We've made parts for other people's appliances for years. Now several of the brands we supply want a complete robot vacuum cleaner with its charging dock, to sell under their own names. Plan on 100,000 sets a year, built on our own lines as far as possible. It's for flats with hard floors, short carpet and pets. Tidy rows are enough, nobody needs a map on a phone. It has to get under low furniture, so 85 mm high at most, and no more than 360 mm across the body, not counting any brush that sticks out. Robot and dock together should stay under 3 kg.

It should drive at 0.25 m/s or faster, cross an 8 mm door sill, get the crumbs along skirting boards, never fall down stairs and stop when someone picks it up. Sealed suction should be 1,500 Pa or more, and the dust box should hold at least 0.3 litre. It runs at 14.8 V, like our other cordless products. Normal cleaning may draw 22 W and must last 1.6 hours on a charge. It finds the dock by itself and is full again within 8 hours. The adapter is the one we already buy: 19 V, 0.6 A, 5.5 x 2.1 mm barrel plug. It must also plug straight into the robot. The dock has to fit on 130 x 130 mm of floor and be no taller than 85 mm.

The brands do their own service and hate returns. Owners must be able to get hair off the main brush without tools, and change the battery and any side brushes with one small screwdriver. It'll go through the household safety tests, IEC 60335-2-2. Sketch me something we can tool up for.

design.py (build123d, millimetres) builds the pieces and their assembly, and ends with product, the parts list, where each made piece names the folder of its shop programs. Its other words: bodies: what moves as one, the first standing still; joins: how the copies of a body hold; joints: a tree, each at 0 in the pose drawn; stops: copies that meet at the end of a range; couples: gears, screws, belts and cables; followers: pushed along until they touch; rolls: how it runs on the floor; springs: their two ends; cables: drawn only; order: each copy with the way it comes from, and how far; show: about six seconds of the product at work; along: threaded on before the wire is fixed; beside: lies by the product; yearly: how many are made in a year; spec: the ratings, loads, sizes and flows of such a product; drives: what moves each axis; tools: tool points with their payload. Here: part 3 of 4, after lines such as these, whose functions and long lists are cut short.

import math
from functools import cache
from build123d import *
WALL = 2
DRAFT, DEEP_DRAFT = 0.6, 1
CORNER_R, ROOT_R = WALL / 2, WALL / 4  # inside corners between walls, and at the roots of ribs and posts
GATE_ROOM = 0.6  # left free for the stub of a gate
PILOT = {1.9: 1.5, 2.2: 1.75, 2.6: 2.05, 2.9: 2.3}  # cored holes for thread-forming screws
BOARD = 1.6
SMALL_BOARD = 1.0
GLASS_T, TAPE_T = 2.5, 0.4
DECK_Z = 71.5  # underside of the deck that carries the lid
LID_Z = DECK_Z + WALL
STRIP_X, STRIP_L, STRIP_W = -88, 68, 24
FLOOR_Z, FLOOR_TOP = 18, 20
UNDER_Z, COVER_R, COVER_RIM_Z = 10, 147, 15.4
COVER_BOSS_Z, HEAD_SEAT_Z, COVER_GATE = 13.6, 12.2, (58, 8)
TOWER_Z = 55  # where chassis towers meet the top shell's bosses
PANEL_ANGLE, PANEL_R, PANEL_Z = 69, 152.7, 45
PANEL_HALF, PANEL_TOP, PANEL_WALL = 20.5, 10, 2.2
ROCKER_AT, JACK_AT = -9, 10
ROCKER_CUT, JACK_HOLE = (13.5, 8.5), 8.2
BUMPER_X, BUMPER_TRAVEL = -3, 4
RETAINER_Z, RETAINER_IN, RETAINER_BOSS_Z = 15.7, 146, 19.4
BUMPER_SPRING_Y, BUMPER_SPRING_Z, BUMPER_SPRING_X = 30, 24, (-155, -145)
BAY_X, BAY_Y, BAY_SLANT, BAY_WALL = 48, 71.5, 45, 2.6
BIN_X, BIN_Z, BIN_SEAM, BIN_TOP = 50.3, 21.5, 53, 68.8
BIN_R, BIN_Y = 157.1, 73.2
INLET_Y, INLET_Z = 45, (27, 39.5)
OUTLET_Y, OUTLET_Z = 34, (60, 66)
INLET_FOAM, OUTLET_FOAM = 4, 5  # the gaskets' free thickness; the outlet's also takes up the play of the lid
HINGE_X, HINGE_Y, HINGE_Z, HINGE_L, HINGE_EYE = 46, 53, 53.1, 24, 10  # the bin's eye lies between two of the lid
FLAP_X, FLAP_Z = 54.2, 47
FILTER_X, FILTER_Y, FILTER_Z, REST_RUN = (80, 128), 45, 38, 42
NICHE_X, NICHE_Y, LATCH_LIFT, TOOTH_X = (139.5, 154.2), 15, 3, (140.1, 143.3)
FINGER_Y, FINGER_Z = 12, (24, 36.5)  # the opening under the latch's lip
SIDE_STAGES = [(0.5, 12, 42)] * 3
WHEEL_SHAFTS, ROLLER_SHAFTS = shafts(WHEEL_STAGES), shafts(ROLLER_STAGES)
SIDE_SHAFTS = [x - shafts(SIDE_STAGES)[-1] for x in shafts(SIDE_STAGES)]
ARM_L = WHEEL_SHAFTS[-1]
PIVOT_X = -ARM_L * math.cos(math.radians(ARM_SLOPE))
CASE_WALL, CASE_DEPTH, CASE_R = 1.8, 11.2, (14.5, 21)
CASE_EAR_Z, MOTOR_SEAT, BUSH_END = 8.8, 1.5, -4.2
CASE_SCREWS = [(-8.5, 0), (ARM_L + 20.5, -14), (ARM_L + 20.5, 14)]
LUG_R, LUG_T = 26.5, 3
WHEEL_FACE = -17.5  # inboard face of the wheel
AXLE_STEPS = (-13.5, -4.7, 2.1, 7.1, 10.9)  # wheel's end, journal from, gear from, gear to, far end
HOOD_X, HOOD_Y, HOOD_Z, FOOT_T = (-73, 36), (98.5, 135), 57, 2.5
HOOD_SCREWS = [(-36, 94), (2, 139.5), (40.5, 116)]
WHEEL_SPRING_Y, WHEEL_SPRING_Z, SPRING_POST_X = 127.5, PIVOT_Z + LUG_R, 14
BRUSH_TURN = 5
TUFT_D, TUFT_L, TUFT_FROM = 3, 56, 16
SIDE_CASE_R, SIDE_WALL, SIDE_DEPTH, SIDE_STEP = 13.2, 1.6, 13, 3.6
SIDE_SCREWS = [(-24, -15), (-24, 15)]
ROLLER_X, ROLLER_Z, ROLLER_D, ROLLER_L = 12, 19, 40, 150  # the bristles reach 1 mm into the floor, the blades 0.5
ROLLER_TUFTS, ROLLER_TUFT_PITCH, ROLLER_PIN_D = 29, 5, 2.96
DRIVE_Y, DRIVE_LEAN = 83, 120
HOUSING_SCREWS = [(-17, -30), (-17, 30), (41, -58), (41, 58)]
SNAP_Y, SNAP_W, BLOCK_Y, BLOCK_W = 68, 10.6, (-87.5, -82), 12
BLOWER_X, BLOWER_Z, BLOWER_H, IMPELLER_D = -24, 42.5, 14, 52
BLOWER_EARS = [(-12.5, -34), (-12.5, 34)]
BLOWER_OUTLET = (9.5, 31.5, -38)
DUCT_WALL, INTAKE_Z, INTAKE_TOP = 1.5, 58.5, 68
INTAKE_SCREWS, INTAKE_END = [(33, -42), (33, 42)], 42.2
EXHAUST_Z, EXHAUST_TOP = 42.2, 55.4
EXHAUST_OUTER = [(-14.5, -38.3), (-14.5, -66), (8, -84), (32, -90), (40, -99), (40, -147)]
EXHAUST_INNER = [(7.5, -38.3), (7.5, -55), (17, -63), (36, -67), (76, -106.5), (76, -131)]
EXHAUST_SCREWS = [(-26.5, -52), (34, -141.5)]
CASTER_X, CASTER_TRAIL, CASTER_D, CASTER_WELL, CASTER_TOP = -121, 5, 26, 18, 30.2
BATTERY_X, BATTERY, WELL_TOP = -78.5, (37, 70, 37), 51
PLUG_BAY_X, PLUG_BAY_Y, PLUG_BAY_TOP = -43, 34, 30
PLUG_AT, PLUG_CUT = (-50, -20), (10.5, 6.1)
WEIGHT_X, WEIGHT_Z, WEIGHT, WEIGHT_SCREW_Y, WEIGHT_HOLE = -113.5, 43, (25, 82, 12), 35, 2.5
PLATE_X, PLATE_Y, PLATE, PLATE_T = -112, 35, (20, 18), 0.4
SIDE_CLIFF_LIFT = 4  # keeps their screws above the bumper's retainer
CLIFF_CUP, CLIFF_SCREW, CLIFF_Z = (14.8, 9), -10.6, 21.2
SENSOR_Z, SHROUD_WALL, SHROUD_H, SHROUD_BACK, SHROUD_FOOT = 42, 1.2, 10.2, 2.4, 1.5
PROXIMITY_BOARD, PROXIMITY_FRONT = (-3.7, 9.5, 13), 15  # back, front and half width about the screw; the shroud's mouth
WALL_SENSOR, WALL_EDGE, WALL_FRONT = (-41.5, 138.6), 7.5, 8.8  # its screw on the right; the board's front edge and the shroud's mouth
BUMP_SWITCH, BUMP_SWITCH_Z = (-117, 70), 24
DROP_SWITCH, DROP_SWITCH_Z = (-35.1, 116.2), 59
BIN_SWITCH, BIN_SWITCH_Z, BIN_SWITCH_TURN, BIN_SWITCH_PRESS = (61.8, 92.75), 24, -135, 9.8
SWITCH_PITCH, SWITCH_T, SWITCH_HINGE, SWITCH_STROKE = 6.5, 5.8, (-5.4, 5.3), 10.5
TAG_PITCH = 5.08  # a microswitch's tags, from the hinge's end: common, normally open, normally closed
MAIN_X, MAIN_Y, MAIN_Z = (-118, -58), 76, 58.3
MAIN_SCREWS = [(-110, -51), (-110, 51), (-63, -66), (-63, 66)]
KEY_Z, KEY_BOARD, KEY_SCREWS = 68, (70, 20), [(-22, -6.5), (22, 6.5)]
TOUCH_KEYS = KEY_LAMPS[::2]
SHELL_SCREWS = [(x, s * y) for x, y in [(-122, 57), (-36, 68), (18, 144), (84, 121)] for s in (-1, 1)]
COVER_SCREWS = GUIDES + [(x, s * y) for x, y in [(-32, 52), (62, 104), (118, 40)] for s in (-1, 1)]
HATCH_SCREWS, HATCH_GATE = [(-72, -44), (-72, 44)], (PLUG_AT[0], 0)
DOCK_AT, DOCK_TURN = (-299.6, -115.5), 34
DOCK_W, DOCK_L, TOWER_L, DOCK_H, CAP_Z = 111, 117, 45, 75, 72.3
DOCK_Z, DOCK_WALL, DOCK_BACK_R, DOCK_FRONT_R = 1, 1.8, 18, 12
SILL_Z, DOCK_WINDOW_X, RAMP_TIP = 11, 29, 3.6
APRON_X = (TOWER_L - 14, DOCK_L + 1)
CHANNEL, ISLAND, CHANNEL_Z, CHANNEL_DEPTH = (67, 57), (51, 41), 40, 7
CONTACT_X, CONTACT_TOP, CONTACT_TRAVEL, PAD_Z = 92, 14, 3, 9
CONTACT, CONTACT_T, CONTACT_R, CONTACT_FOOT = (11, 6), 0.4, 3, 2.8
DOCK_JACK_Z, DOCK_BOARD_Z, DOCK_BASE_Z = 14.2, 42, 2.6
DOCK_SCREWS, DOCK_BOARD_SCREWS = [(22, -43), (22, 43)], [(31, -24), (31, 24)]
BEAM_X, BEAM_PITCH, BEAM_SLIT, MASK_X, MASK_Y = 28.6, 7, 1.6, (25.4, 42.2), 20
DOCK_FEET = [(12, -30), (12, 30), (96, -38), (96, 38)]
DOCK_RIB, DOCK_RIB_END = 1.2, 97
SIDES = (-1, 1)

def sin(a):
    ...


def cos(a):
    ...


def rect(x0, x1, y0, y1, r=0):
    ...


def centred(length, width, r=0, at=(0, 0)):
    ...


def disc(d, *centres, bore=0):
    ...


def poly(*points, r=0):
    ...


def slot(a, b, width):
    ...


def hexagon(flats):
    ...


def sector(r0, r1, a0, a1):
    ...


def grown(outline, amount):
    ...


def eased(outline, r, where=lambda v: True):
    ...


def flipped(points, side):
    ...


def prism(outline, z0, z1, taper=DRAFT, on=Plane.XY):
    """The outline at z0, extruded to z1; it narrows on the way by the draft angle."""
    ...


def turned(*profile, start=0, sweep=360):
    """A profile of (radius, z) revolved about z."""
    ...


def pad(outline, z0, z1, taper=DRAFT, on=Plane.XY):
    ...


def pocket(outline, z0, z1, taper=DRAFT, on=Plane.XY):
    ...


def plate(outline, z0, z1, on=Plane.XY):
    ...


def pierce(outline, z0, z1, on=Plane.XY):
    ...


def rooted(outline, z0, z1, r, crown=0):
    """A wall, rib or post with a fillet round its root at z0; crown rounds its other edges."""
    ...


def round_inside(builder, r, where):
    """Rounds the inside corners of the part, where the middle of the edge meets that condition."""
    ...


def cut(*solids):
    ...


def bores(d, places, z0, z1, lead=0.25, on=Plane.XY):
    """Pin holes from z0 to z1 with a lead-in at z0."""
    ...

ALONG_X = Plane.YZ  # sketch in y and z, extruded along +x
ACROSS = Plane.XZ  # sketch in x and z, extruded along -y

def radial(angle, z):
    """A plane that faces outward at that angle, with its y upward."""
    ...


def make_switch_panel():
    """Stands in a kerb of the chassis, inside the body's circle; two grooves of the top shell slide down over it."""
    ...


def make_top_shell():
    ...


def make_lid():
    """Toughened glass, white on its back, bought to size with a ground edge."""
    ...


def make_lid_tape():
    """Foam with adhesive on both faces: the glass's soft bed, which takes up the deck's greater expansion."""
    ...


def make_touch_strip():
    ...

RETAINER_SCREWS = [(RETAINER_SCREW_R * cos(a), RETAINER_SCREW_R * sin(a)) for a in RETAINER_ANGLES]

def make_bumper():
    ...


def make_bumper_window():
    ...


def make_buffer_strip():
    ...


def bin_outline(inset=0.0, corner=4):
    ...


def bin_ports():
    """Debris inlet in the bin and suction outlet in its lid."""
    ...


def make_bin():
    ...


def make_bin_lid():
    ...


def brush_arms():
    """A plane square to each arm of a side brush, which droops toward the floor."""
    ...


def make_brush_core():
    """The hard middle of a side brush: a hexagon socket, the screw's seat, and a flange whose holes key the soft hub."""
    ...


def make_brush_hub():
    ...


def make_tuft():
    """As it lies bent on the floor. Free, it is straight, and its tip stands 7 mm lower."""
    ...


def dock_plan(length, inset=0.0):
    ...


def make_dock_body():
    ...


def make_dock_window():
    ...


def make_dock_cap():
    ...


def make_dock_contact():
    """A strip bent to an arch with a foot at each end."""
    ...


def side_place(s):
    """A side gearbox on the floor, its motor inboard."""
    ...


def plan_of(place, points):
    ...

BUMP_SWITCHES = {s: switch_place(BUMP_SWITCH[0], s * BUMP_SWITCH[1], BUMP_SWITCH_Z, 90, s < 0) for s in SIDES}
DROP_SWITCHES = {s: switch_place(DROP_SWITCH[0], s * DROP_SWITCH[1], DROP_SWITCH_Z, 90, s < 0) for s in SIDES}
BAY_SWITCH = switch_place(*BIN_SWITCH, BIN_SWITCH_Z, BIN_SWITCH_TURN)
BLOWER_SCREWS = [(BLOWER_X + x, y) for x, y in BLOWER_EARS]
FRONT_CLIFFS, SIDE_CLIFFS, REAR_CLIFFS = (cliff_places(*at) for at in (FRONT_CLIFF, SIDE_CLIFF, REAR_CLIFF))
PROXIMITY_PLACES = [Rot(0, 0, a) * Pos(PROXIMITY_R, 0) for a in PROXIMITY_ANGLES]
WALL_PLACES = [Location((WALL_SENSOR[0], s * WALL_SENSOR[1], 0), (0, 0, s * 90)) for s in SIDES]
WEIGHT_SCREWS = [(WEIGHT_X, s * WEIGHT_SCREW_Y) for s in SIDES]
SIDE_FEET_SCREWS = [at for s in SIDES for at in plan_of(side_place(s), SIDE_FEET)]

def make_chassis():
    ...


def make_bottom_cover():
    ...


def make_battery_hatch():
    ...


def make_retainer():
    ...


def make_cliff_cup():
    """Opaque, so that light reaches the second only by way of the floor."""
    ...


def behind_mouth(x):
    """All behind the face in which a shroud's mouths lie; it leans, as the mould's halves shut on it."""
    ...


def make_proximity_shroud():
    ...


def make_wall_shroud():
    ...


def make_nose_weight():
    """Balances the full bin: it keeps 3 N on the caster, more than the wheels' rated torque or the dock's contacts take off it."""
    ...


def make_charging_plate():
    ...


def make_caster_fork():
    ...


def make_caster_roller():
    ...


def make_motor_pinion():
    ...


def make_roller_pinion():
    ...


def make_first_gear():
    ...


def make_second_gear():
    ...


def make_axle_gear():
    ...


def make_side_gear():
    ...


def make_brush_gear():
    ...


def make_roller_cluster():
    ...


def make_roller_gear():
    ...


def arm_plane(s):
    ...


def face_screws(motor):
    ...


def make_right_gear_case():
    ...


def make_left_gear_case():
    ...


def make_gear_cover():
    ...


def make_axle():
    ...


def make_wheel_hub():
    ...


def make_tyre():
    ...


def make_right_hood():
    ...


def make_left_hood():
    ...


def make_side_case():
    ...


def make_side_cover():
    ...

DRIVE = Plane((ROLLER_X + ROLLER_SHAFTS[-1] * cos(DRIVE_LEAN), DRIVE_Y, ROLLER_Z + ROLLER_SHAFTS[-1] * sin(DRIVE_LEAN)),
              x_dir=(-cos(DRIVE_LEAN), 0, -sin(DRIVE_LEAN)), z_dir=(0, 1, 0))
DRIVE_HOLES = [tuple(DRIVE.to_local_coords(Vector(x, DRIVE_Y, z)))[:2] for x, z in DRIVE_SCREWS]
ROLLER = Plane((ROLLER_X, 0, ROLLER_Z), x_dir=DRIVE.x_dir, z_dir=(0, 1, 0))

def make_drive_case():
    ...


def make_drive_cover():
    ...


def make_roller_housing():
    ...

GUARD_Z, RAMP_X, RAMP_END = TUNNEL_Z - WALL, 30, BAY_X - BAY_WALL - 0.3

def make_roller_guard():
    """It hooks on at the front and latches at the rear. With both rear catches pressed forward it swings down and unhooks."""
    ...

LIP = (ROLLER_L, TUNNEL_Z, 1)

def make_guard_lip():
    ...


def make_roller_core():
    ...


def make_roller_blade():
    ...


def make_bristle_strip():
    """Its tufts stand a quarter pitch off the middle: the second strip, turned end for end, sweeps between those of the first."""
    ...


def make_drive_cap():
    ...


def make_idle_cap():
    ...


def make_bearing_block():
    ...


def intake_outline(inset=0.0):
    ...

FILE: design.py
def make_intake_duct():
    with BuildPart() as duct:
        ears = [slot(at, (at[0], math.copysign(OUTLET_Y - 2, at[1])), 6.4) for at in INTAKE_SCREWS]
        plate(intake_outline() + ears - disc(22, (BLOWER_X, 0)) - disc(2.9, *INTAKE_SCREWS), INTAKE_Z, INTAKE_Z + DUCT_WALL)
        pad(intake_outline() - intake_outline(DUCT_WALL + 0.2), INTAKE_Z + DUCT_WALL, INTAKE_TOP, DEEP_DRAFT)
        round_inside(duct, DUCT_WALL / 2, lambda p: intake_outline(1).face().is_inside((p.X, p.Y, 0)))
    return duct.part


def make_intake_cover():
    with BuildPart() as cover:
        plate(intake_outline(), INTAKE_TOP, INTAKE_TOP + DUCT_WALL)
        plate((intake_outline(DUCT_WALL + 0.2) - intake_outline(DUCT_WALL + 1.3)) & rect(-60, 40, -60, 60), INTAKE_TOP, INTAKE_TOP - 1)
        plate(disc(8, (BLOWER_X, 0), bore=5.6), INTAKE_TOP + DUCT_WALL, DECK_Z)  # the deck presses the duct onto its gasket here
    return cover.part


def exhaust_outline(inset=0.0):
    """Plan of the exhaust; the room inside it runs out past both ends."""
    if not inset:
        return eased(poly(*EXHAUST_OUTER, *EXHAUST_INNER[::-1]), 8, lambda v: -120 < v.Y < -40)
    outer, inner = ([(p[0][0], -20), *p[1:-1], (p[-1][0], -170)] for p in (EXHAUST_OUTER, EXHAUST_INNER))
    return grown(eased(poly(*outer, *inner[::-1]), 8, lambda v: -120 < v.Y < -40), -inset)


def make_exhaust_duct():
    with BuildPart() as duct:
        ears = [slot(at, (at[0] + reach, at[1]), 6.4) for at, reach in zip(EXHAUST_SCREWS, (13, 9))]
        plate(exhaust_outline() + ears - disc(2.9, *EXHAUST_SCREWS), EXHAUST_Z, EXHAUST_Z + DUCT_WALL)
        pad(exhaust_outline() - exhaust_outline(DUCT_WALL + 0.1), EXHAUST_Z + DUCT_WALL, EXHAUST_TOP)
        round_inside(duct, DUCT_WALL / 2, lambda p: exhaust_outline(1).face().is_inside((p.X, p.Y, 0)))
    return duct.part


def make_exhaust_cover():
    with BuildPart() as cover:
        plate(exhaust_outline(), EXHAUST_TOP, EXHAUST_TOP + DUCT_WALL)
        plate((exhaust_outline(DUCT_WALL + 0.2) - exhaust_outline(DUCT_WALL + 1.3)) & rect(-60, 100, -126, -42), EXHAUST_TOP, EXHAUST_TOP - 1)
    return cover.part


def sheet_piece(outline, thickness):
    with BuildPart() as piece:
        plate(outline, 0, thickness)
    return piece.part


def port_gasket(port, thickness):
    return sheet_piece(grown(port, 4.2) - port, thickness)


def make_inlet_gasket():
    return port_gasket(bin_ports()[0], INLET_FOAM)


def make_outlet_gasket():
    return port_gasket(bin_ports()[1], OUTLET_FOAM)


def make_blower_gasket():
    return sheet_piece(disc(32, bore=22), 3)


def make_blower_washer():
    return sheet_piece(disc(9.2, bore=3), 1.5)


def make_felt_washer():
    return sheet_piece(disc(12.4, bore=6), 1)


def make_battery_pad():
    return sheet_piece(centred(30, 60, 3), 3)


def filter_outline(inset=0.0):
    return centred(FILTER_X[1] - FILTER_X[0] - 2 * inset, 2 * FILTER_Y - 2 * inset, 3 - inset)


def make_foam_filter():
    return sheet_piece(filter_outline(0.2), 3)


TRAY_Z = (BIN_SEAM - 2, BIN_SEAM - 0.2)
SEAL_W, SEAL_FOOT, SEAL_T, SEAL_BEND, SEAL_SLOPE = 2.2, 2, 0.9, 0.3, 55  # the lip's reach, its foot under the tray, and how far the bin bends it


def tray_outline(inset=0.0):
    """The bin's inside less the latch's cap, and larger all round by as much as the seal's lip is bent."""
    wall, reach = WALL - SEAL_BEND + inset, 1.4 - SEAL_BEND + inset
    return bin_outline(wall, max(4.2, wall + 0.6)) - rect(NICHE_X[0] - reach, 170, -NICHE_Y - reach, NICHE_Y + reach, 0.7 + inset)


def make_tray_seal():
    """A thin flared lip that leans on the bin, its lid and the latch's cap, so that all air passes the filters. The tray lifts out with about 14 N."""
    (low, top), knee = TRAY_Z, TRAY_Z[1] - 0.5
    with BuildPart() as seal:
        pad(tray_outline(), knee, low, SEAL_SLOPE)
        plate(tray_outline(), knee, top)
        pad(tray_outline(), top, BIN_SEAM + 2, 2)  # its grip also keeps the lid shut
        pocket(tray_outline(SEAL_T), knee + 0.3, low + SEAL_T, SEAL_SLOPE)
        pocket(tray_outline(SEAL_T), knee + 0.3, BIN_SEAM + 2, -DRAFT)
        pierce(tray_outline(SEAL_W + SEAL_FOOT), *TRAY_Z)
        cut(make_filter_tray())
    return seal.part


@cache
def make_filter_tray():
    top, middle = TRAY_Z[1], Pos(sum(FILTER_X) / 2, 0)
    with BuildPart() as tray:
        plate(tray_outline(SEAL_W + SEAL_FOOT), *TRAY_Z)
        plate(tray_outline(SEAL_W), TRAY_Z[0] + SEAL_T, top)
        pad(filter_outline(-1.6).moved(middle), BIN_SEAM - 2, FILTER_Z)
        pocket(filter_outline().moved(middle), top, FILTER_Z + 1.5)
        pad(centred(1.8, 26, at=(FILTER_X[1] + 4.5, 0)), top, BIN_TOP - 4)  # grip for lifting the tray out
        for s in SIDES:  # close the forks of the flap
            plate(centred(1.2, 2, at=(FLAP_X + 0.7, s * (INLET_Y + 4))), TRAY_Z[0] + SEAL_T, FLAP_Z + 1.4)
        with Locations(middle), GridLocations(22, 28, 2, 3):
            pierce(centred(19, 25, 2), FILTER_Z, FILTER_Z + 1.5)
    return tray.part


def make_inlet_flap():
    """Lies flat, hinged along y; it hangs toward +x."""
    with BuildPart() as flap:
        plate(rect(0, FLAP_Z - INLET_Z[0] + 2, -INLET_Y - 2.6, INLET_Y + 2.6), -0.5, 0.5)
        plate(disc(2.5), -INLET_Y - 6, INLET_Y + 6, ACROSS)
        plate(centred(1, 2 * INLET_Y, at=(16, 0)), 0.5, 3)  # stiffens it, and its weight keeps it shut
    return flap.part


LATCH_ROOF, LATCH_WALL, LATCH_TOP = 42, 1.6, BIN_SEAM - 6.8
LATCH_SPRING_X, LATCH_PEG = NICHE_X[0] + 7.5, 2.5


def in_finger_opening(x):
    """Plan of what stands in the bin's finger opening, from x out to the bin's skin."""
    return rect(x, 170, 0.4 - FINGER_Y, FINGER_Y - 0.4) & disc(2 * BIN_R - 0.6)


def make_bin_latch():
    """A cup, open below and behind: a fingertip goes 13 mm in under its lip, lifts it, and draws the bin by the lip."""
    floor, z, ceiling = BIN_Z + WALL, FLOOR_Z + 0.2, LATCH_ROOF - LATCH_WALL
    front, half = NICHE_X[0] + 0.4, NICHE_Y - 0.4
    body = eased(eased(rect(front, NICHE_X[1] - 0.4, -half, half), 1.5 * LATCH_WALL, lambda v: v.X < front + 1), 0.6, lambda v: v.X > front + 5)
    room = rect(front + LATCH_WALL, 170, LATCH_WALL - half, half - LATCH_WALL)
    lip = in_finger_opening(NICHE_X[1] - 1) - disc(2 * BIN_R - 4.2)
    with BuildPart() as latch:
        pad(body, LATCH_ROOF, floor)
        chamfer(latch.faces().sort_by(Axis.Z)[0].edges(), 0.3)  # clears the niche's round corners
        pad(body, LATCH_ROOF, LATCH_TOP)
        pocket(room, floor, ceiling)
        pocket(room, LATCH_TOP, LATCH_ROOF)
        plate(in_finger_opening(NICHE_X[1] - 1), LATCH_ROOF, ceiling)
        for root, tip in ((ceiling, FINGER_Z[1]), (LATCH_ROOF, TRAY_Z[0] - LATCH_LIFT - GATE_ROOM)):
            add(rooted(lip, root, tip, LATCH_WALL / 2) & prism(in_finger_opening(front), root, tip, 0))
        tooth = poly((TOOTH_X[0], ceiling), (TOOTH_X[1] + 0.2, ceiling), (TOOTH_X[1] - 0.05, z), (TOOTH_X[1] - 0.8, z), (TOOTH_X[0] + 0.03, z + 2.4), (TOOTH_X[0], floor))
        add(prism(tooth, -10, 10, 0, ACROSS) & prism(rect(130, 160, -4.15, 4.15), ceiling, z))
        round_inside(latch, LATCH_WALL / 2, lambda p: p.Z > floor + 1 and front + 1 < p.X < NICHE_X[1] - 2)
        plate(disc(3.6, (LATCH_SPRING_X, 0)), LATCH_ROOF, LATCH_ROOF + LATCH_PEG)
    return latch.part

def make_latch_cap():
    under, top = TRAY_Z
    with BuildPart() as cap:
        plate(rect(NICHE_X[0] - 1.4, NICHE_X[1], -NICHE_Y - 1.4, NICHE_Y + 1.4, 1) + in_finger_opening(NICHE_X[1] - 1), under, top)
        for s in SIDES:  # locate the cap and end the latch's lift
            plate(rect(NICHE_X[0] + 0.2, NICHE_X[1] - 0.2, s * (NICHE_Y - 0.2), s * (NICHE_Y - 1.6), 0.6), under, LATCH_TOP + LATCH_LIFT)
        plate(disc(3.6, (LATCH_SPRING_X, 0), bore=1.6), under, under - LATCH_PEG)
    return cap.part


DOCK_POSTS = [(DOCK_SCREWS, CAP_Z - 12, 10.4, 7.2, 2.9, 2), (DOCK_BOARD_SCREWS, DOCK_BOARD_Z, 7.6, 4.4, PILOT[2.6], 8)]


def make_dock_base():
    with BuildPart() as base:
        inside = dock_plan(DOCK_L, DOCK_WALL + 0.25)
        plate(inside & (rect(0, TOWER_L + 10, -60, 60) + rect(0, CONTACT_X + 10, -50, 50)) - rect(68, 120, -18.5, 18.5, 4), DOCK_Z, DOCK_BASE_Z)
        chamfer(base.faces().sort_by(Axis.Z)[-1].edges(), 0.3)  # clears the body's round corners
        (x0, x1), high, low = APRON_X, SILL_Z - DOCK_WALL - 0.1, RAMP_TIP - DOCK_WALL - 0.1
        under_apron = prism(poly((0, DOCK_Z), (x1, DOCK_Z), (x1, low), (x0, high), (0, high)), -60, 60, 0, ACROSS)
        for x, y in DOCK_SCREWS:  # ribs take the push of the contacts' springs back to the screws
            add(rooted(rect(x, DOCK_RIB_END, y - DOCK_RIB / 2, y + DOCK_RIB / 2), DOCK_BASE_Z, high, ROOT_R) & under_apron)
        for places, top, outside, core, hole, grip in DOCK_POSTS:
            pad(disc(outside, *places), DOCK_BASE_Z, top)
            pocket(disc(core, *places), DOCK_Z, top - grip)
            bores(hole, places, top, top - grip)
        for s in SIDES:
            at = (CONTACT_X, s * PLATE_Y)
            pad(disc(2.8, at), DOCK_BASE_Z, DOCK_BASE_Z + 5, 2)  # locates the contact's spring
            for x in SIDES:  # end the contact's travel
                plate(centred(1.5, 5, at=(CONTACT_X + x * (CONTACT[0] / 2 + 1.8), at[1])), DOCK_BASE_Z, PAD_Z - DOCK_WALL - CONTACT_T - CONTACT_TRAVEL)
            pad(centred(1.2, 14, at=(TOWER_L + 5, s * 18)), DOCK_BASE_Z, 7.5)  # carries the apron
    return base.part


def beam_cells():
    """The middle LED shines through a slit, 4 degrees each way; an edge straight ahead of each outer LED keeps its beam to its own side."""
    back, front, half, outer = MASK_X[0] + SHROUD_WALL, MASK_X[1] - SHROUD_WALL - 0.4, (BEAM_PITCH - SHROUD_WALL) / 2, MASK_Y - SHROUD_WALL
    middle = rect(back, front, -half, half) + rect(back, 45, -BEAM_SLIT / 2, BEAM_SLIT / 2)
    return Compound([middle] + [rect(back, front, s * (half + SHROUD_WALL), s * outer) + rect(back, 45, s * BEAM_PITCH, s * outer) for s in SIDES])


def make_beam_mask():
    with BuildPart() as mask:
        pad(rect(*MASK_X, -MASK_Y, MASK_Y), 0, SHROUD_H)
        fillet([e for e in mask.edges() if e.center().Z > 1 and e.center().X < MASK_X[1] - 1], 1.5 * SHROUD_WALL)
        add(behind_mouth(MASK_X[1]), mode=Mode.INTERSECT)
        plate(slot(*DOCK_BOARD_SCREWS, 7) - disc(2.7, *DOCK_BOARD_SCREWS), 0, SHROUD_FOOT)
        pocket(beam_cells(), 0, SHROUD_H - SHROUD_WALL)
        round_inside(mask, SHROUD_WALL / 2, lambda p: abs(p.Y) < MASK_Y - 0.5 and (p.X < MASK_X[1] - 1.3 or abs(p.Y) > BEAM_SLIT))
    return mask.part


# ======================================================================== circuit boards, bare
MAIN_OUTLINE = [(MAIN_X[0], -52), (MAIN_X[0] + 13, -MAIN_Y), (MAIN_X[1], -MAIN_Y), (MAIN_X[1], MAIN_Y), (MAIN_X[0] + 13, MAIN_Y), (MAIN_X[0], 52)]
KEY_OUTLINE = [(s * KEY_BOARD[0] / 2, t * KEY_BOARD[1] / 2) for s, t in ((-1, -1), (1, -1), (1, 1), (-1, 1))]
CLIFF_OUTLINE = [(-13, -5.5), (15, -5.5), (15, 5.5), (-13, 5.5)]
PROXIMITY_OUTLINE = [(PROXIMITY_BOARD[k], s * PROXIMITY_BOARD[2]) for k, s in ((0, -1), (1, -1), (1, 1), (0, 1))]
WALL_BACK = HOOD_Y[1] - WALL_SENSOR[1] - 0.1  # this edge lies along the wheel's hood, which aims the board
WALL_OUTLINE = [(WALL_BACK, -9), (WALL_EDGE - 1.8, -9), (WALL_EDGE, -7.2), (WALL_EDGE, 7.2), (SHROUD_BACK, 12), (WALL_BACK, 12)]
ENCODER_OUTLINE = [(-11.5, -7), (-6.5, -11.5), (6.5, -11.5), (11.5, -7), (11.5, 7), (8, 16), (-8, 16), (-11.5, 7)]
DOCK_OUTLINE = [(15.5, -36), (41.5, -36), (41.5, 36), (15.5, 36)]
ENCODER_BORE, ENCODER_TAB = 4, 1.8
MAGNET_D, MAGNET_T, MAGNET_Z, HALL_R = 14, 3, 2.7, 5  # the Hall latches lie 0.6 under the magnet's face


def bare_board(outline, holes, thickness):
    with BuildPart() as board:
        plate(poly(*outline), 0, thickness)
        for d, places in holes:
            pierce(disc(d, *places), 0, thickness)
    return board.part


def make_main_board():
    return bare_board(MAIN_OUTLINE, [(2.7, MAIN_SCREWS)], BOARD)


def make_key_board():
    return bare_board(KEY_OUTLINE, [(2.4, KEY_SCREWS)], SMALL_BOARD)


def make_cliff_board():
    return bare_board(CLIFF_OUTLINE, [(2.4, [(CLIFF_SCREW, 0)])], SMALL_BOARD)


def make_proximity_board():
    return bare_board(PROXIMITY_OUTLINE, [(2.4, [(0, 0)])], SMALL_BOARD)


def make_wall_board():
    return bare_board(WALL_OUTLINE, [(2.4, [(0, 0)])], SMALL_BOARD)


def make_encoder_board():
    return bare_board(ENCODER_OUTLINE, [(ENCODER_BORE, [(0, 0)]), (ENCODER_TAB, [(s * WHEEL_MOTOR["tabs"], 0) for s in SIDES])], SMALL_BOARD)


def make_dock_board():
    return bare_board(DOCK_OUTLINE, [(2.7, DOCK_BOARD_SCREWS)], BOARD)


# ======================================================================== springs, drawn as tubes of their fitted length
# wire, outside, active coils, free and fitted length
WHEEL_SPRING = (0.8, 7, 39, 43, SPRING_POST_X - PIVOT_X - LUG_T / 2)  # drawn without its hooks, which reach round the lug and the post
BUMPER_SPRING = (0.3, 5, 4, 14, BUMPER_SPRING_X[1] - BUMPER_SPRING_X[0])
LATCH_SPRING = (0.35, 5, 4, 13, TRAY_Z[0] - LATCH_ROOF)
CONTACT_SPRING = (0.25, 4, 6, 16, CONTACT_TOP - CONTACT_T - DOCK_BASE_Z)
TOUCH_SPRING = (0.3, 6.2, 3, 6.5, LID_Z - KEY_Z - SMALL_BOARD)


def coil(wire, outside, coils, free, fitted):
    return sheet_piece(disc(outside, bore=outside - 2 * wire), fitted)


def make_wheel_spring():
    return coil(*WHEEL_SPRING)


def make_bumper_spring():
    return coil(*BUMPER_SPRING)


def make_latch_spring():
    return coil(*LATCH_SPRING)


def make_contact_spring():
    return coil(*CONTACT_SPRING)


def make_touch_spring():
    return coil(*TOUCH_SPRING)


# ======================================================================== bought parts
# can and shaft; boss; face screws from the middle; terminals from the middle; shaft behind the can
WHEEL_MOTOR = dict(d=24.4, length=30.8, shaft=2, out=7, boss=6.5, holes=8.5, thread=2.5, tabs=8.5, tail=7.2)
SIDE_MOTOR = dict(d=24.4, length=18.4, shaft=2, out=7, boss=6, holes=8.5, thread=2, tabs=8.5, tail=0)
ROLLER_MOTOR = dict(d=27.7, length=37.8, shaft=2.3, out=11, boss=10, holes=8, thread=2.5, tabs=9, tail=0)
TAB_L, TAIL_BOSS = 3.2, 1.5


def make_motor(m):
    r, end = m["d"] / 2, -m["length"]
    with BuildPart() as motor:
        add(turned((0, 1.5), (m["boss"] / 2, 1.5), (m["boss"] / 2, 0), (r - 0.7, 0), (r, -0.7), (r, end + 4), (r - 0.4, end + 4), (r - 0.4, end),
                   (3.2, end), (3.2, end - TAIL_BOSS), (0, end - TAIL_BOSS)))
        for s in SIDES:
            plate(centred(0.4, 1.6, at=(s * m["tabs"], 0)), end, end - TAB_L)
        pierce(disc(m["shaft"] + 0.04), 2, end - 2 if m["tail"] else end + 1)
        pierce(disc(m["thread"], (0, -m["holes"]), (0, m["holes"])), 0, -3)
    return motor.part


def make_motor_shaft(m):
    """Its end is knurled 0.04 over size for the pinion."""
    with BuildPart() as shaft:
        add(make_pin(m["shaft"], m["out"], -m["length"] - m["tail"] if m["tail"] else 1.2 - m["length"]))
        plate(disc(m["shaft"] + 0.04), m["out"] - 4.8, m["out"] - 0.4)
    return shaft.part


def make_pin(d, z1, z0=0):
    with BuildPart() as pin:
        plate(disc(d), z0, z1)
        chamfer(pin.edges().filter_by(GeomType.CIRCLE), d / 10)
    return pin.part


def make_ring(bore, outside, length, edge=0.0):
    with BuildPart() as ring:
        plate(disc(outside, bore=bore), 0, length)
        if edge:
            chamfer(ring.edges().filter_by(GeomType.CIRCLE), edge)
    return ring.part


@cache
def make_screw(d, length, tapping=True):
    """A pan head with a cross recess; a thread-forming screw ends in a point."""
    r, high = (0.95 * d, 0.83 * d) if tapping else (d, 0.82 * d)
    tip, point = (0.1 * d, 0.8 * d) if tapping else (0.38 * d, 0.12 * d)
    with BuildPart() as screw:
        add(turned((0, -length), (tip, -length), (d / 2, point - length), (d / 2, 0), (r, 0), (r, 0.55 * high), (0.65 * r, high), (0, high)))
        pierce(centred(r, 0.2 * d) + centred(0.2 * d, r), high, 0.4 * high)
    return screw.part


def make_blower():
    x0, x1, y = BLOWER_OUTLET
    with BuildPart() as blower:
        plate(disc(60, (x1 - 30.2, 0)) + rect(x0, x1, y, 0), 0, BLOWER_H)
        plate(Compound([slot(at, (at[0] * 0.7, at[1] * 0.7), 7) for at in BLOWER_EARS]), 0, WALL)
        plate(disc(27), 0, -11)  # motor and driver
        pierce(disc(57.2, (x1 - 30.2, 0)) + rect(x0 + 1.4, x1 - 1.4, y, 0), 1.4, BLOWER_H - 1.4)
        pierce(disc(22), BLOWER_H - 2, BLOWER_H)
        pierce(disc(3.04), 2, -9)
        pierce(disc(2.9, *BLOWER_EARS), 0, WALL)
    return blower.part


def make_impeller():
    with BuildPart() as impeller:
        add(turned((0, -8.9), (1.5, -8.9), (1.5, 2), (IMPELLER_D / 2, 2), (IMPELLER_D / 2, 3), (6, 3), (2.5, 7), (0, 7)))
        with PolarLocations(0, 9):
            plate(sector(15.6, 16.4, 14, 88).moved(Pos(9, -12)) & disc(IMPELLER_D - 1), 3, 11)
        plate(disc(IMPELLER_D, bore=22), 11, 12)
    return impeller.part


def make_battery():
    """Four 18650 cells, two by two, in shrink film."""
    with BuildPart() as pack:
        plate(centred(BATTERY[0], BATTERY[2], 9.2), -BATTERY[1] / 2, BATTERY[1] / 2, ACROSS)
        fillet([e for end in pack.faces().filter_by(Axis.Y) for e in end.edges()], 1)
    return pack.part


def make_battery_connector():
    """A three-pole panel socket with the pack's plug in it, about the flange's seat."""
    l, w = (v - 0.3 for v in PLUG_CUT)
    with BuildPart() as connector:
        plate(centred(l, w), 0, 8)
        plate(centred(l + 2.2, w + 1.8), 0, -1.2)
        plate(centred(l - 1, w - 0.8), -1.2, -8)
        for s in SIDES:
            plate(poly((s * (l / 2 - 0.1), WALL + 0.1), (s * (l / 2 + 0.6), WALL + 0.25), (s * (l / 2 - 0.1), 6.8)), -1.5, 1.5, ACROSS)
    return connector.part


def make_switch_case():
    with BuildPart() as case:
        plate(rect(-6.4, 6.4, -1.5, 5, 0.4) - disc(2, (-SWITCH_PITCH / 2, 0), (SWITCH_PITCH / 2, 0)), 0, SWITCH_T)
        plate(Compound([rect(x - 0.25, x + 0.25, -5, -1.5) for x in (-TAG_PITCH, 0, TAG_PITCH)]), 2.3, 3.5)
        pierce(rect(-2.75, -0.25, 2.2, 5), 2.05, 3.75)
        pierce(disc(1.3, SWITCH_HINGE), 1.2, 4.6)
    return case.part


def make_switch_lever():
    """About its hinge, at rest."""
    with BuildPart() as lever:
        plate((disc(1.2) + rect(0, 10.8, -0.15, 0.15)).moved(Rot(0, 0, 12.5)), 1.3, 4.5)
        plate(rect(3.1, 4.7, -1.3, 0.8), 2.1, 3.7)
    return lever.part


def make_rocker_case():
    with BuildPart() as case:
        plate(centred(15, 10.5, 1), 0, 1.5)
        plate(centred(ROCKER_CUT[0] - 0.3, ROCKER_CUT[1] - 0.3), 0, -10.5)
        for s in SIDES:
            plate(poly((s * 6.5, -2.45), (s * 7.2, -2.6), (s * 6.5, -7)), -1.9, 1.9, ACROSS)
        pierce(centred(11.2, 6.8), 1.5, -4)
        pierce(disc(1.3, (0, 0.75)), -3.85, 3.85, ACROSS)
        plate(centred(0.8, 2.8) + centred(0.8, 2.8, at=(5, 0)), -10.5, -16.5)
    return case.part


def make_rocker():
    """About its pivot, switched on."""
    with BuildPart() as rocker:
        plate((disc(10.9) & poly((0, 1.05), (5.45, 2.1), (5.45, -2), (-5.45, -2), (-5.45, 2.1))).moved(Rot(0, 0, -11)), -3.25, 3.25, ACROSS)
        plate(disc(1.2), -3.8, 3.8, ACROSS)
    return rocker.part


def make_jack():
    """Panel socket for a 5.5 x 2.1 barrel plug, with an M8 x 1 bush."""
    with BuildPart() as jack:
        add(turned((0, -13), (3.25, -13), (3.25, -8), (4, -8), (4, 0), (5, 0), (5, 2), (2.85, 2), (2.85, -7.5), (1, -7.5), (1, 0.5), (0, 0.5)))
    return jack.part


def make_jack_nut():
    return sheet_piece(hexagon(13) - disc(8), 4)


def make_foot():
    with BuildPart() as foot:
        add(turned((0, 0), (5, 0), (4.2, -DOCK_Z), (0, -DOCK_Z)))
    return foot.part


def make_mesh():
    return sheet_piece(filter_outline(0.2), 0.5)


PLEAT_H = 9.7


def make_pleated_filter():
    with BuildPart() as pleats:
        plate(filter_outline(0.06) - filter_outline(2.6), 0, PLEAT_H)
        folds = [(x, 0.5 + 8 * (k % 2)) for k, x in enumerate(range(-22, 23, 2))]
        plate(poly(*folds, *[(x, z + 0.9) for x, z in folds[::-1]]), 2 - FILTER_Y, FILTER_Y - 2, ACROSS)
    return pleats.part


# ======================================================================== where the pieces stand
def facing_up(places, z):
    """Screws driven downward, their heads bearing at z."""
    return [Location((x, y, z)) for x, y in places]


def facing_down(places, z):
    return [Location((x, y, z), (180, 0, 0)) for x, y in places]


def within(frames, places):
    return [frame * place for frame in frames for place in places]


def on_shafts(positions, z=0):
    return [Pos(x, 0, z) for x in positions]


ARMS = [arm_plane(s).location for s in SIDES]
ENCODERS = [arm * Location((0, 0, -WHEEL_MOTOR["length"] - TAIL_BOSS), flip) for arm, flip in zip(ARMS, ((0, 180, 0), (180, 0, 0)))]
SIDE_DRIVES = [side_place(s) for s in SIDES]
SIDE_MOTOR_Z = SIDE_DEPTH + 1.8
SIDE_MOTORS = within(SIDE_DRIVES, [Location((SIDE_SHAFTS[0], 0, SIDE_MOTOR_Z), (180, 0, 0))])
BRUSH_GEARS = [side_place(s) * Rot(0, 0, BRUSH_TURN * 360 / SIDE_STAGES[-1][2]) for s in SIDES]
BRUSHES = within(BRUSH_GEARS, [Pos(0, 0, -FLOOR_TOP)])
GEARBOX, SPINDLE = DRIVE.location, ROLLER.location
BLOCK = SPINDLE * Location((0, 0, BLOCK_Y[1]), (180, 0, 0)) * Rot(0, 0, 180 - DRIVE_LEAN)
BUMPER = Pos(BUMPER_X, 0, 0)
BLOWER = Pos(BLOWER_X, 0, BLOWER_Z)
BAY_FACE = Location((BAY_X, 0, FLOOR_TOP), (0, -DRAFT, 0)) * Pos(0, 0, -FLOOR_TOP) * ALONG_X.location
WALL_FACE = Location((BAY_X - BAY_WALL, 0, FLOOR_TOP), (0, DRAFT, 0)) * Pos(-OUTLET_FOAM, 0, -FLOOR_TOP) * ALONG_X.location
CASTER_AXLE = Location((CASTER_X + CASTER_TRAIL, 0, CASTER_D / 2), (90, 0, 0))
PANEL = radial(PANEL_ANGLE, PANEL_Z).offset(PANEL_R)
ROCKER, PANEL_JACK = (PANEL.location * Pos(u, 0, 0) for u in (ROCKER_AT, JACK_AT))
ROCKER_PIVOT = ROCKER * Pos(0, 0, 0.75)
SWITCHES = [*BUMP_SWITCHES.values(), *DROP_SWITCHES.values(), BAY_SWITCH]
SWITCH_SCREWS = [Location((*plan_of(at, [(-SWITCH_PITCH / 2, 0)])[0], z + SWITCH_T))
                 for at, z in zip(SWITCHES, (BUMP_SWITCH_Z, BUMP_SWITCH_Z, DROP_SWITCH_Z, DROP_SWITCH_Z, BIN_SWITCH_Z))]
LEVERS = [at * Location(SWITCH_HINGE, -press) for at, press in zip(SWITCHES, (0, 0, 0, 0, BIN_SWITCH_PRESS))]
PROXIMITY, WALL_SENSORS = (within(places, [Pos(0, 0, SENSOR_Z)]) for places in (PROXIMITY_PLACES, WALL_PLACES))
CLIFF_CUPS = FRONT_CLIFFS + within(SIDE_CLIFFS, [Pos(0, 0, SIDE_CLIFF_LIFT)]) + REAR_CLIFFS
CLIFFS = within(CLIFF_CUPS, [Pos(0, 0, CLIFF_Z)])
KEYS = Pos(STRIP_X, 0, KEY_Z)
FILTERS = Pos(sum(FILTER_X) / 2, 0, FILTER_Z + 1.5)
DOCK = Location((*DOCK_AT, 0), (0, 0, DOCK_TURN))
DOCK_JACK = DOCK * Location((CHANNEL_DEPTH, 0, DOCK_JACK_Z), (0, -90, 0))
TO_REAR = (0, 90, 0)  # lays a piece's z along +x

if __name__ == "__main__":
    long_screw, screw, small_screw = make_screw(2.9, 9.5), make_screw(2.6, 8), make_screw(2.2, 6.5)
    motor_screw, pin, bush = make_screw(2.5, 4, False), make_pin(2, 12), make_ring(6, 10, 6, 0.3)
    assembly = Compound(children=[
        make_chassis(),  # Chassis-1
        make_top_shell(),  # Top shell-1
        Pos(0, 0, LID_Z + TAPE_T) * make_lid(),  # Lid-1
        Pos(0, 0, LID_Z) * make_lid_tape(),  # Lid tape-1
        Pos(STRIP_X, 0, LID_Z) * make_touch_strip(),  # Touch strip-1
        make_bottom_cover(),  # Bottom cover-1
        make_battery_hatch(),  # Battery hatch-1
        *[at * long_screw for at in facing_down(SHELL_SCREWS, TOWER_Z - 2)],  # Shell screw
        *[at * screw for at in facing_down(COVER_SCREWS, HEAD_SEAT_Z)],  # Cover screw
        *[at * screw for at in facing_down(HATCH_SCREWS, HEAD_SEAT_Z)],  # Hatch screw

        BUMPER * make_bumper(),  # Bumper-1
        BUMPER * make_bumper_window(),  # Bumper window-1
        BUMPER * make_buffer_strip(),  # Buffer strip-1
        BUMPER * make_retainer(),  # Retainer-1
        *[BUMPER * at * small_screw for at in facing_down(RETAINER_SCREWS, RETAINER_Z + 2)],  # Retainer screw
        *[Location((BUMPER_SPRING_X[0], s * BUMPER_SPRING_Y, BUMPER_SPRING_Z), TO_REAR) * make_bumper_spring() for s in SIDES],  # Bumper spring

        ARMS[0] * make_left_gear_case(),  # Left gear case-1
        ARMS[1] * make_right_gear_case(),  # Right gear case-1
        *[arm * make_gear_cover() for arm in ARMS],  # Gear cover
        *[at * make_screw(2.2, 8) for at in within(ARMS, facing_up(CASE_SCREWS, CASE_EAR_Z + 2))],  # Gear cover screw
        *[arm * make_motor(WHEEL_MOTOR) for arm in ARMS],  # Wheel motor
        *[arm * make_motor_shaft(WHEEL_MOTOR) for arm in ARMS],  # Wheel motor shaft
        *[at * motor_screw for at in within(ARMS, facing_up(face_screws(WHEEL_MOTOR), MOTOR_SEAT))],  # Wheel motor screw
        *[at * make_encoder_board() for at in ENCODERS],  # Encoder board
        *[at * Pos(0, 0, MAGNET_Z) * make_ring(WHEEL_MOTOR["shaft"] - 0.04, MAGNET_D, MAGNET_T) for at in ENCODERS],  # Encoder magnet
        *[at * make_motor_pinion() for at in within(ARMS, [Pos(0, 0, 2)]) + within(SIDE_DRIVES, [Pos(SIDE_SHAFTS[0], 0, 8.4)])],  # Motor pinion
        *[at * make_first_gear() for at in within(ARMS, on_shafts(WHEEL_SHAFTS[1:2]))],  # First gear
        *[at * make_second_gear() for at in within(ARMS, on_shafts(WHEEL_SHAFTS[2:3]))],  # Second gear
        *[at * pin for at in within(ARMS, on_shafts(WHEEL_SHAFTS[1:3], 0.5)) + [GEARBOX * Pos(ROLLER_SHAFTS[1], 0, 0.5)]],  # Gear pin
        *[arm * Pos(ARM_L, 0, 0) * make_axle_gear() for arm in ARMS],  # Axle gear
        *[arm * Pos(ARM_L, 0, 0) * make_axle() for arm in ARMS],  # Axle
        *[arm * Pos(ARM_L, 0, BUSH_END) * make_ring(6, 9, 5, 0.3) for arm in ARMS],  # Axle bush
        *[arm * Pos(ARM_L, 0, AXLE_STEPS[3] + 0.3) * make_ring(4, 8, 4, 0.3) for arm in ARMS],  # Cover bush
        *[arm * Pos(ARM_L, 0, WHEEL_FACE) * make_wheel_hub() for arm in ARMS],  # Wheel hub
        *[arm * Pos(ARM_L, 0, WHEEL_FACE) * make_tyre() for arm in ARMS],  # Tyre
        *[at * make_screw(2.5, 8, False) for at in within(ARMS, facing_down([(ARM_L, 0)], AXLE_STEPS[0] - 1.8))],  # Wheel screw
        make_left_hood(),  # Left hood-1
        make_right_hood(),  # Right hood-1
        *[at * screw for s in SIDES for at in facing_up(flipped(HOOD_SCREWS, s), FLOOR_TOP + FOOT_T)],  # Hood screw
        *[Location((PIVOT_X + LUG_T / 2, s * WHEEL_SPRING_Y, WHEEL_SPRING_Z), TO_REAR) * make_wheel_spring() for s in SIDES],  # Wheel spring

        Pos(CASTER_X, 0, 0) * make_caster_fork(),  # Caster fork-1
        CASTER_AXLE * make_caster_roller(),  # Caster roller-1
        CASTER_AXLE * Pos(0, 0, -9) * make_pin(2, 18),  # Caster pin-1
        Pos(CASTER_X, 0, CASTER_TOP + 9) * make_ring(3.2, 7, 0.5),  # Caster washer-1
        Pos(CASTER_X, 0, CASTER_TOP + 9.5) * long_screw,  # Caster screw-1

        *[at * make_side_case() for at in SIDE_DRIVES],  # Side case
        *[at * make_side_cover() for at in SIDE_DRIVES],  # Side cover
        *[at * small_screw for at in within(SIDE_DRIVES, facing_up(SIDE_SCREWS, SIDE_MOTOR_Z))],  # Side cover screw
        *[at * screw for at in facing_up(SIDE_FEET_SCREWS, FLOOR_TOP + FOOT_T)],  # Side case screw
        *[at * make_motor(SIDE_MOTOR) for at in SIDE_MOTORS],  # Side motor
        *[at * make_motor_shaft(SIDE_MOTOR) for at in SIDE_MOTORS],  # Side motor shaft
        *[at * make_screw(2, 4, False) for at in within(SIDE_MOTORS, facing_up(face_screws(SIDE_MOTOR), SIDE_MOTOR_Z - SIDE_DEPTH))],  # Side motor screw
        *[at * make_side_gear() for at in within(SIDE_DRIVES, [Pos(SIDE_SHAFTS[1], 0, SIDE_STEP), Pos(SIDE_SHAFTS[2], 0, 0)])],  # Side gear
        *[at * make_pin(2, 14) for at in within(SIDE_DRIVES, on_shafts(SIDE_SHAFTS[1:3], 0.3))],  # Side gear pin
        *[at * make_brush_gear() for at in BRUSH_GEARS],  # Brush gear
        *[at * bush for at in within(SIDE_DRIVES, [Pos(0, 0, SIDE_WALL - 6)]) + [GEARBOX * Pos(ROLLER_SHAFTS[2], 0, CASE_WALL - 6)]],  # Output bush
        *[at * Pos(0, 0, SIDE_WALL - 7) * make_felt_washer() for at in SIDE_DRIVES],  # Felt washer
        *[at * make_brush_core() for at in BRUSHES],  # Brush core
        *[at * make_brush_hub() for at in BRUSHES],  # Brush hub
        *[at * make_tuft() for at in within(BRUSHES, [arm.offset(TUFT_FROM).location for arm in brush_arms()])],  # Bristle tuft
        *[at * small_screw for at in within(BRUSHES, facing_down([(0, 0)], 6))],  # Brush screw

        make_roller_housing(),  # Roller housing-1
        *[at * screw for at in facing_up(HOUSING_SCREWS, FLOOR_TOP + WALL)],  # Housing screw
        GEARBOX * make_drive_case(),  # Drive case-1
        GEARBOX * make_drive_cover(),  # Drive cover-1
        *[GEARBOX * at * make_screw(2.2, 19) for at in facing_up(DRIVE_HOLES[:2], CASE_DEPTH + CASE_WALL)],  # Drive screw
        GEARBOX * Pos(*DRIVE_HOLES[2], CASE_DEPTH + CASE_WALL) * make_screw(2.2, 8),  # Drive cover screw-1
        GEARBOX * make_motor(ROLLER_MOTOR),  # Roller motor-1
        GEARBOX * make_motor_shaft(ROLLER_MOTOR),  # Roller motor shaft-1
        *[GEARBOX * at * motor_screw for at in facing_up(face_screws(ROLLER_MOTOR), MOTOR_SEAT)],  # Roller motor screw
        GEARBOX * Pos(0, 0, 6.4) * make_roller_pinion(),  # Roller pinion-1
        GEARBOX * Pos(ROLLER_SHAFTS[1], 0, 0) * make_roller_cluster(),  # Roller cluster gear-1
        GEARBOX * Pos(ROLLER_SHAFTS[2], 0, 0) * make_roller_gear(),  # Roller gear-1
        SPINDLE * make_roller_core(),  # Roller core-1
        *[SPINDLE * Rot(0, 0, a) * make_roller_blade() for a in (0, 180)],  # Roller blade
        *[SPINDLE * Rot(0, 0, a) * Rot(a - 90, 0, 0) * make_bristle_strip() for a in (90, 270)],  # Bristle strip
        SPINDLE * Pos(0, 0, ROLLER_L / 2) * make_drive_cap(),  # Drive cap-1
        SPINDLE * Location((0, 0, -ROLLER_L / 2), (180, 0, 0)) * make_idle_cap(),  # Idle cap-1
        SPINDLE * Pos(0, 0, BLOCK_Y[1] - 3.7) * make_pin(ROLLER_PIN_D, 18),  # Roller pin-1
        BLOCK * make_bearing_block(),  # Bearing block-1
        BLOCK * make_ring(3, 6, 4, 0.2),  # Roller bush-1
        make_roller_guard(),  # Roller guard-1
        Pos(RAMP_X - LIP[2], 0, LIP[1] / 2) * ALONG_X.location * make_guard_lip(),  # Guard lip-1

        BLOWER * make_blower(),  # Blower-1
        BLOWER * make_impeller(),  # Impeller-1
        *[at * make_blower_washer() for at in facing_up(BLOWER_SCREWS, BLOWER_Z - 1.2)],  # Blower washer
        *[at * make_screw(2.6, 10) for at in facing_up(BLOWER_SCREWS, BLOWER_Z + WALL)],  # Blower screw
        BLOWER * Pos(0, 0, BLOWER_H) * make_blower_gasket(),  # Blower gasket-1
        make_intake_duct(),  # Intake duct-1
        make_intake_cover(),  # Intake cover-1
        *[at * screw for at in facing_up(INTAKE_SCREWS, INTAKE_Z + DUCT_WALL)],  # Intake screw
        make_exhaust_duct(),  # Exhaust duct-1
        make_exhaust_cover(),  # Exhaust cover-1
        *[at * screw for at in facing_up(EXHAUST_SCREWS, EXHAUST_Z + DUCT_WALL)],  # Exhaust screw
        BAY_FACE * make_inlet_gasket(),  # Inlet gasket-1
        *[at * make_outlet_gasket() for at in (BAY_FACE, WALL_FACE)],  # Outlet gasket

        make_bin(),  # Bin-1
        make_bin_lid(),  # Bin lid-1

        *[Location((HINGE_X, s * (HINGE_Y - HINGE_L / 2), HINGE_Z), (-s * 90, 0, 0)) * make_pin(2, HINGE_L) for s in SIDES],  # Hinge pin
        Location((FLAP_X, 0, FLAP_Z), TO_REAR) * make_inlet_flap(),  # Inlet flap-1
        make_filter_tray(),  # Filter tray-1
        make_tray_seal(),  # Tray seal-1
        FILTERS * make_mesh(),  # Filter mesh-1
        FILTERS * Pos(0, 0, 0.5) * make_foam_filter(),  # Foam filter-1
        FILTERS * Pos(0, 0, 3.5) * make_pleated_filter(),  # Pleated filter-1
        make_bin_latch(),  # Bin latch-1
        make_latch_cap(),  # Latch cap-1
        Pos(LATCH_SPRING_X, 0, LATCH_ROOF) * make_latch_spring(),  # Latch spring-1

        Pos(BATTERY_X, 0, WELL_TOP - BATTERY[2] / 2) * make_battery(),  # Battery pack-1
        Pos(BATTERY_X, 0, UNDER_Z + WALL) * make_battery_pad(),  # Battery pad-1
        Pos(*PLUG_AT, PLUG_BAY_TOP) * make_battery_connector(),  # Battery connector-1
        *[Pos(PLATE_X, s * PLATE_Y, 0) * make_charging_plate() for s in SIDES],  # Charging plate
        Pos(WEIGHT_X, 0, WEIGHT_Z) * make_nose_weight(),  # Nose weight-1
        *[at * make_screw(2.2, 19) for at in facing_up(WEIGHT_SCREWS, WEIGHT_Z + WEIGHT[2])],  # Weight screw
        Pos(0, 0, MAIN_Z) * make_main_board(),  # Main board-1
        *[at * screw for at in facing_up(MAIN_SCREWS, MAIN_Z + BOARD)],  # Main board screw
        KEYS * make_key_board(),  # Touch board-1
        *[KEYS * at * make_screw(1.9, 5) for at in facing_down(KEY_SCREWS, 0)],  # Touch board screw
        *[KEYS * at * make_touch_spring() for at in facing_up(TOUCH_KEYS, SMALL_BOARD)],  # Touch spring
        *[at * make_cliff_cup() for at in CLIFF_CUPS],  # Cliff cup
        *[at * make_cliff_board() for at in CLIFFS],  # Cliff board
        *[at * Pos(CLIFF_SCREW, 0, SMALL_BOARD) * small_screw for at in CLIFFS],  # Cliff screw
        *[at * make_proximity_board() for at in PROXIMITY],  # Proximity board
        *[at * Pos(0, 0, SMALL_BOARD) * make_proximity_shroud() for at in PROXIMITY],  # Proximity shroud
        *[at * make_wall_board() for at in WALL_SENSORS],  # Wall board
        *[at * Pos(0, 0, SMALL_BOARD) * make_wall_shroud() for at in WALL_SENSORS],  # Wall shroud
        *[at * Pos(0, 0, SMALL_BOARD + SHROUD_FOOT) * make_screw(2.2, 8) for at in PROXIMITY + WALL_SENSORS],  # Proximity screw
        *[at * make_switch_case() for at in SWITCHES],  # Microswitch
        *[at * make_switch_lever() for at in LEVERS],  # Microswitch lever
        *[at * make_screw(1.9, 10) for at in SWITCH_SCREWS],  # Switch screw
        PANEL.location * make_switch_panel(),  # Switch panel-1
        ROCKER * make_rocker_case(),  # Power switch-1
        ROCKER_PIVOT * make_rocker(),  # Power switch rocker-1
        *[at * make_jack() for at in (PANEL_JACK, DOCK_JACK)],  # Jack
        *[at * Pos(0, 0, -4 - wall) * make_jack_nut() for at, wall in ((PANEL_JACK, PANEL_WALL), (DOCK_JACK, DOCK_WALL))],  # Jack nut

        DOCK * make_dock_body(),  # Dock body-1
        DOCK * make_dock_window(),  # Dock window-1
        DOCK * make_dock_cap(),  # Dock cap-1
        DOCK * make_dock_base(),  # Dock base-1
        *[DOCK * at * screw for at in facing_down(DOCK_SCREWS, CAP_Z - 14)],  # Dock screw
        DOCK * Pos(0, 0, DOCK_BOARD_Z) * make_dock_board(),  # Dock board-1
        DOCK * Pos(0, 0, DOCK_BOARD_Z + BOARD) * make_beam_mask(),  # Beam mask-1
        *[DOCK * at * make_screw(2.6, 10) for at in facing_up(DOCK_BOARD_SCREWS, DOCK_BOARD_Z + BOARD + SHROUD_FOOT)],  # Dock board screw
        *[DOCK * Pos(CONTACT_X, s * PLATE_Y, 0) * make_dock_contact() for s in SIDES],  # Dock contact
        *[DOCK * Pos(CONTACT_X, s * PLATE_Y, DOCK_BASE_Z) * make_contact_spring() for s in SIDES],  # Contact spring
        *[DOCK * at * make_foot() for at in facing_up(DOCK_FEET, DOCK_Z)],  # Dock foot
    ])


# ======================================================================== wiring
# Sockets along the main board's edges: x, y and the way that the mouth faces
SOCKETS = {"proximity 2": (MAIN_X[0], 0, 180), "keys": (MAIN_X[0], 15, 180), "plates": (MAIN_X[0], -14, 180),
           "battery": (MAIN_X[1], PLUG_AT[1], 0), "blower": (MAIN_X[1], -32.5, 0), "bin": (MAIN_X[1], 3, 0), "jack": (MAIN_X[1], 10.5, 0),
           "power switch": (MAIN_X[1], 20, 0), "roller": (MAIN_X[1], 29.5, 0)}
for k, s in enumerate(SIDES):
    SOCKETS |= {f"cliff {k + 1}": (MAIN_X[0], s * 38, 180), f"drop {k + 1}": (MAIN_X[1], s * 42.5, 0), f"wheel {k + 1}": (MAIN_X[1], s * 53.5, 0),
                f"proximity {2 + s}": (-100, s * MAIN_Y, s * 90), f"bump {k + 1}": (-92.5, s * MAIN_Y, s * 90), f"brush {k + 1}": (-85.8, s * MAIN_Y, s * 90),
                f"wall {k + 1}": (-78.2, s * MAIN_Y, s * 90), f"cliff {k + 3}": (-70.1, s * MAIN_Y, s * 90),
                f"cliff {k + 5}": (-62, s * MAIN_Y, s * 90)}
CLIFF_SOCKET, PROXIMITY_SOCKET, WALL_SOCKET, ENCODER_SOCKET, KEY_SOCKET = (12, 0), (-0.6, 8.3), (-0.6, 7.6), (0, 16), (-KEY_BOARD[0] / 2, 0)
DOCK_SOCKETS = {"supply": (20.5, -7), "contacts": (20.5, 11)}
PLUG_Z = MAIN_Z + BOARD + 1.8


def xyz(frame, x=0, y=0, z=0):
    return tuple((frame * Pos(x, y, z)).position)


def way(frame, x, y, z):
    return tuple(Vector(xyz(frame, x, y, z)) - frame.position)


def plug(name, run=11, rise=0, aside=0, depth=3):
    """The last two corners of a lead: in front of its socket, and inside the plug."""
    x, y, facing = SOCKETS[name]
    mouth = Location((x, y, PLUG_Z + rise), (0, 0, facing))
    return [xyz(mouth, run, aside), xyz(mouth, -depth, aside)]


def row(name, pitch=1):
    """From one pin of that socket to the next."""
    return (-pitch * sin(SOCKETS[name][2]), pitch * cos(SOCKETS[name][2]), 0)


def above(point, z):
    return (point[0], point[1], z)


def lead(d, colour, *corners, start="frame", end="frame"):
    """A lead laid through its corners, each rounded with 3.3 diameters' radius."""
    points = [Vector(c) for c in corners]
    ways = [(b - a).normalized() for a, b in zip(points, points[1:])]
    through = [(points[0], ways[0])]
    for corner, before, after in zip(points[1:], ways, ways[1:]):
        tangent = 3.3 * d * math.tan(math.radians(before.get_angle(after)) / 2)
        through += [(corner - before * tangent, before), (corner + after * tangent, after)]
    through.append((points[-1], ways[-1]))
    bodies = [start] + ["frame"] * (len(through) - 2) + [end]
    return {"d": d, "finish": f"{colour} plastic",
            "through": [[body, [round(v, 2) for v in at], [round(v, 3) for v in to]] for body, (at, to) in zip(bodies, through)]}


def harness(d, colours, first, corners, last, between=None, **ends):
    """Wires side by side through the same corners; first, between and last are the steps from wire to wire at one end, on the way and at the other."""
    close = [Vector(step).normalized() * d for step in (first, between or last)]
    steps = [Vector(first), close[0], *[close[1]] * (len(corners) - 4), Vector(last), Vector(last)]
    return [lead(d, colour, *[Vector(c) + step * (k - (len(colours) - 1) / 2) for c, step in zip(corners, steps)], **ends) for k, colour in enumerate(colours)]


CORES, SIGNAL = ("red", "black", "yellow", "white", "blue", "green", "grey"), 0.8


def switch_leads(switch, name, *corners):
    """To the common and the normally open tag."""
    return harness(SIGNAL, ("yellow", "black"), way(switch, TAG_PITCH, 0, 0), corners, row(name))
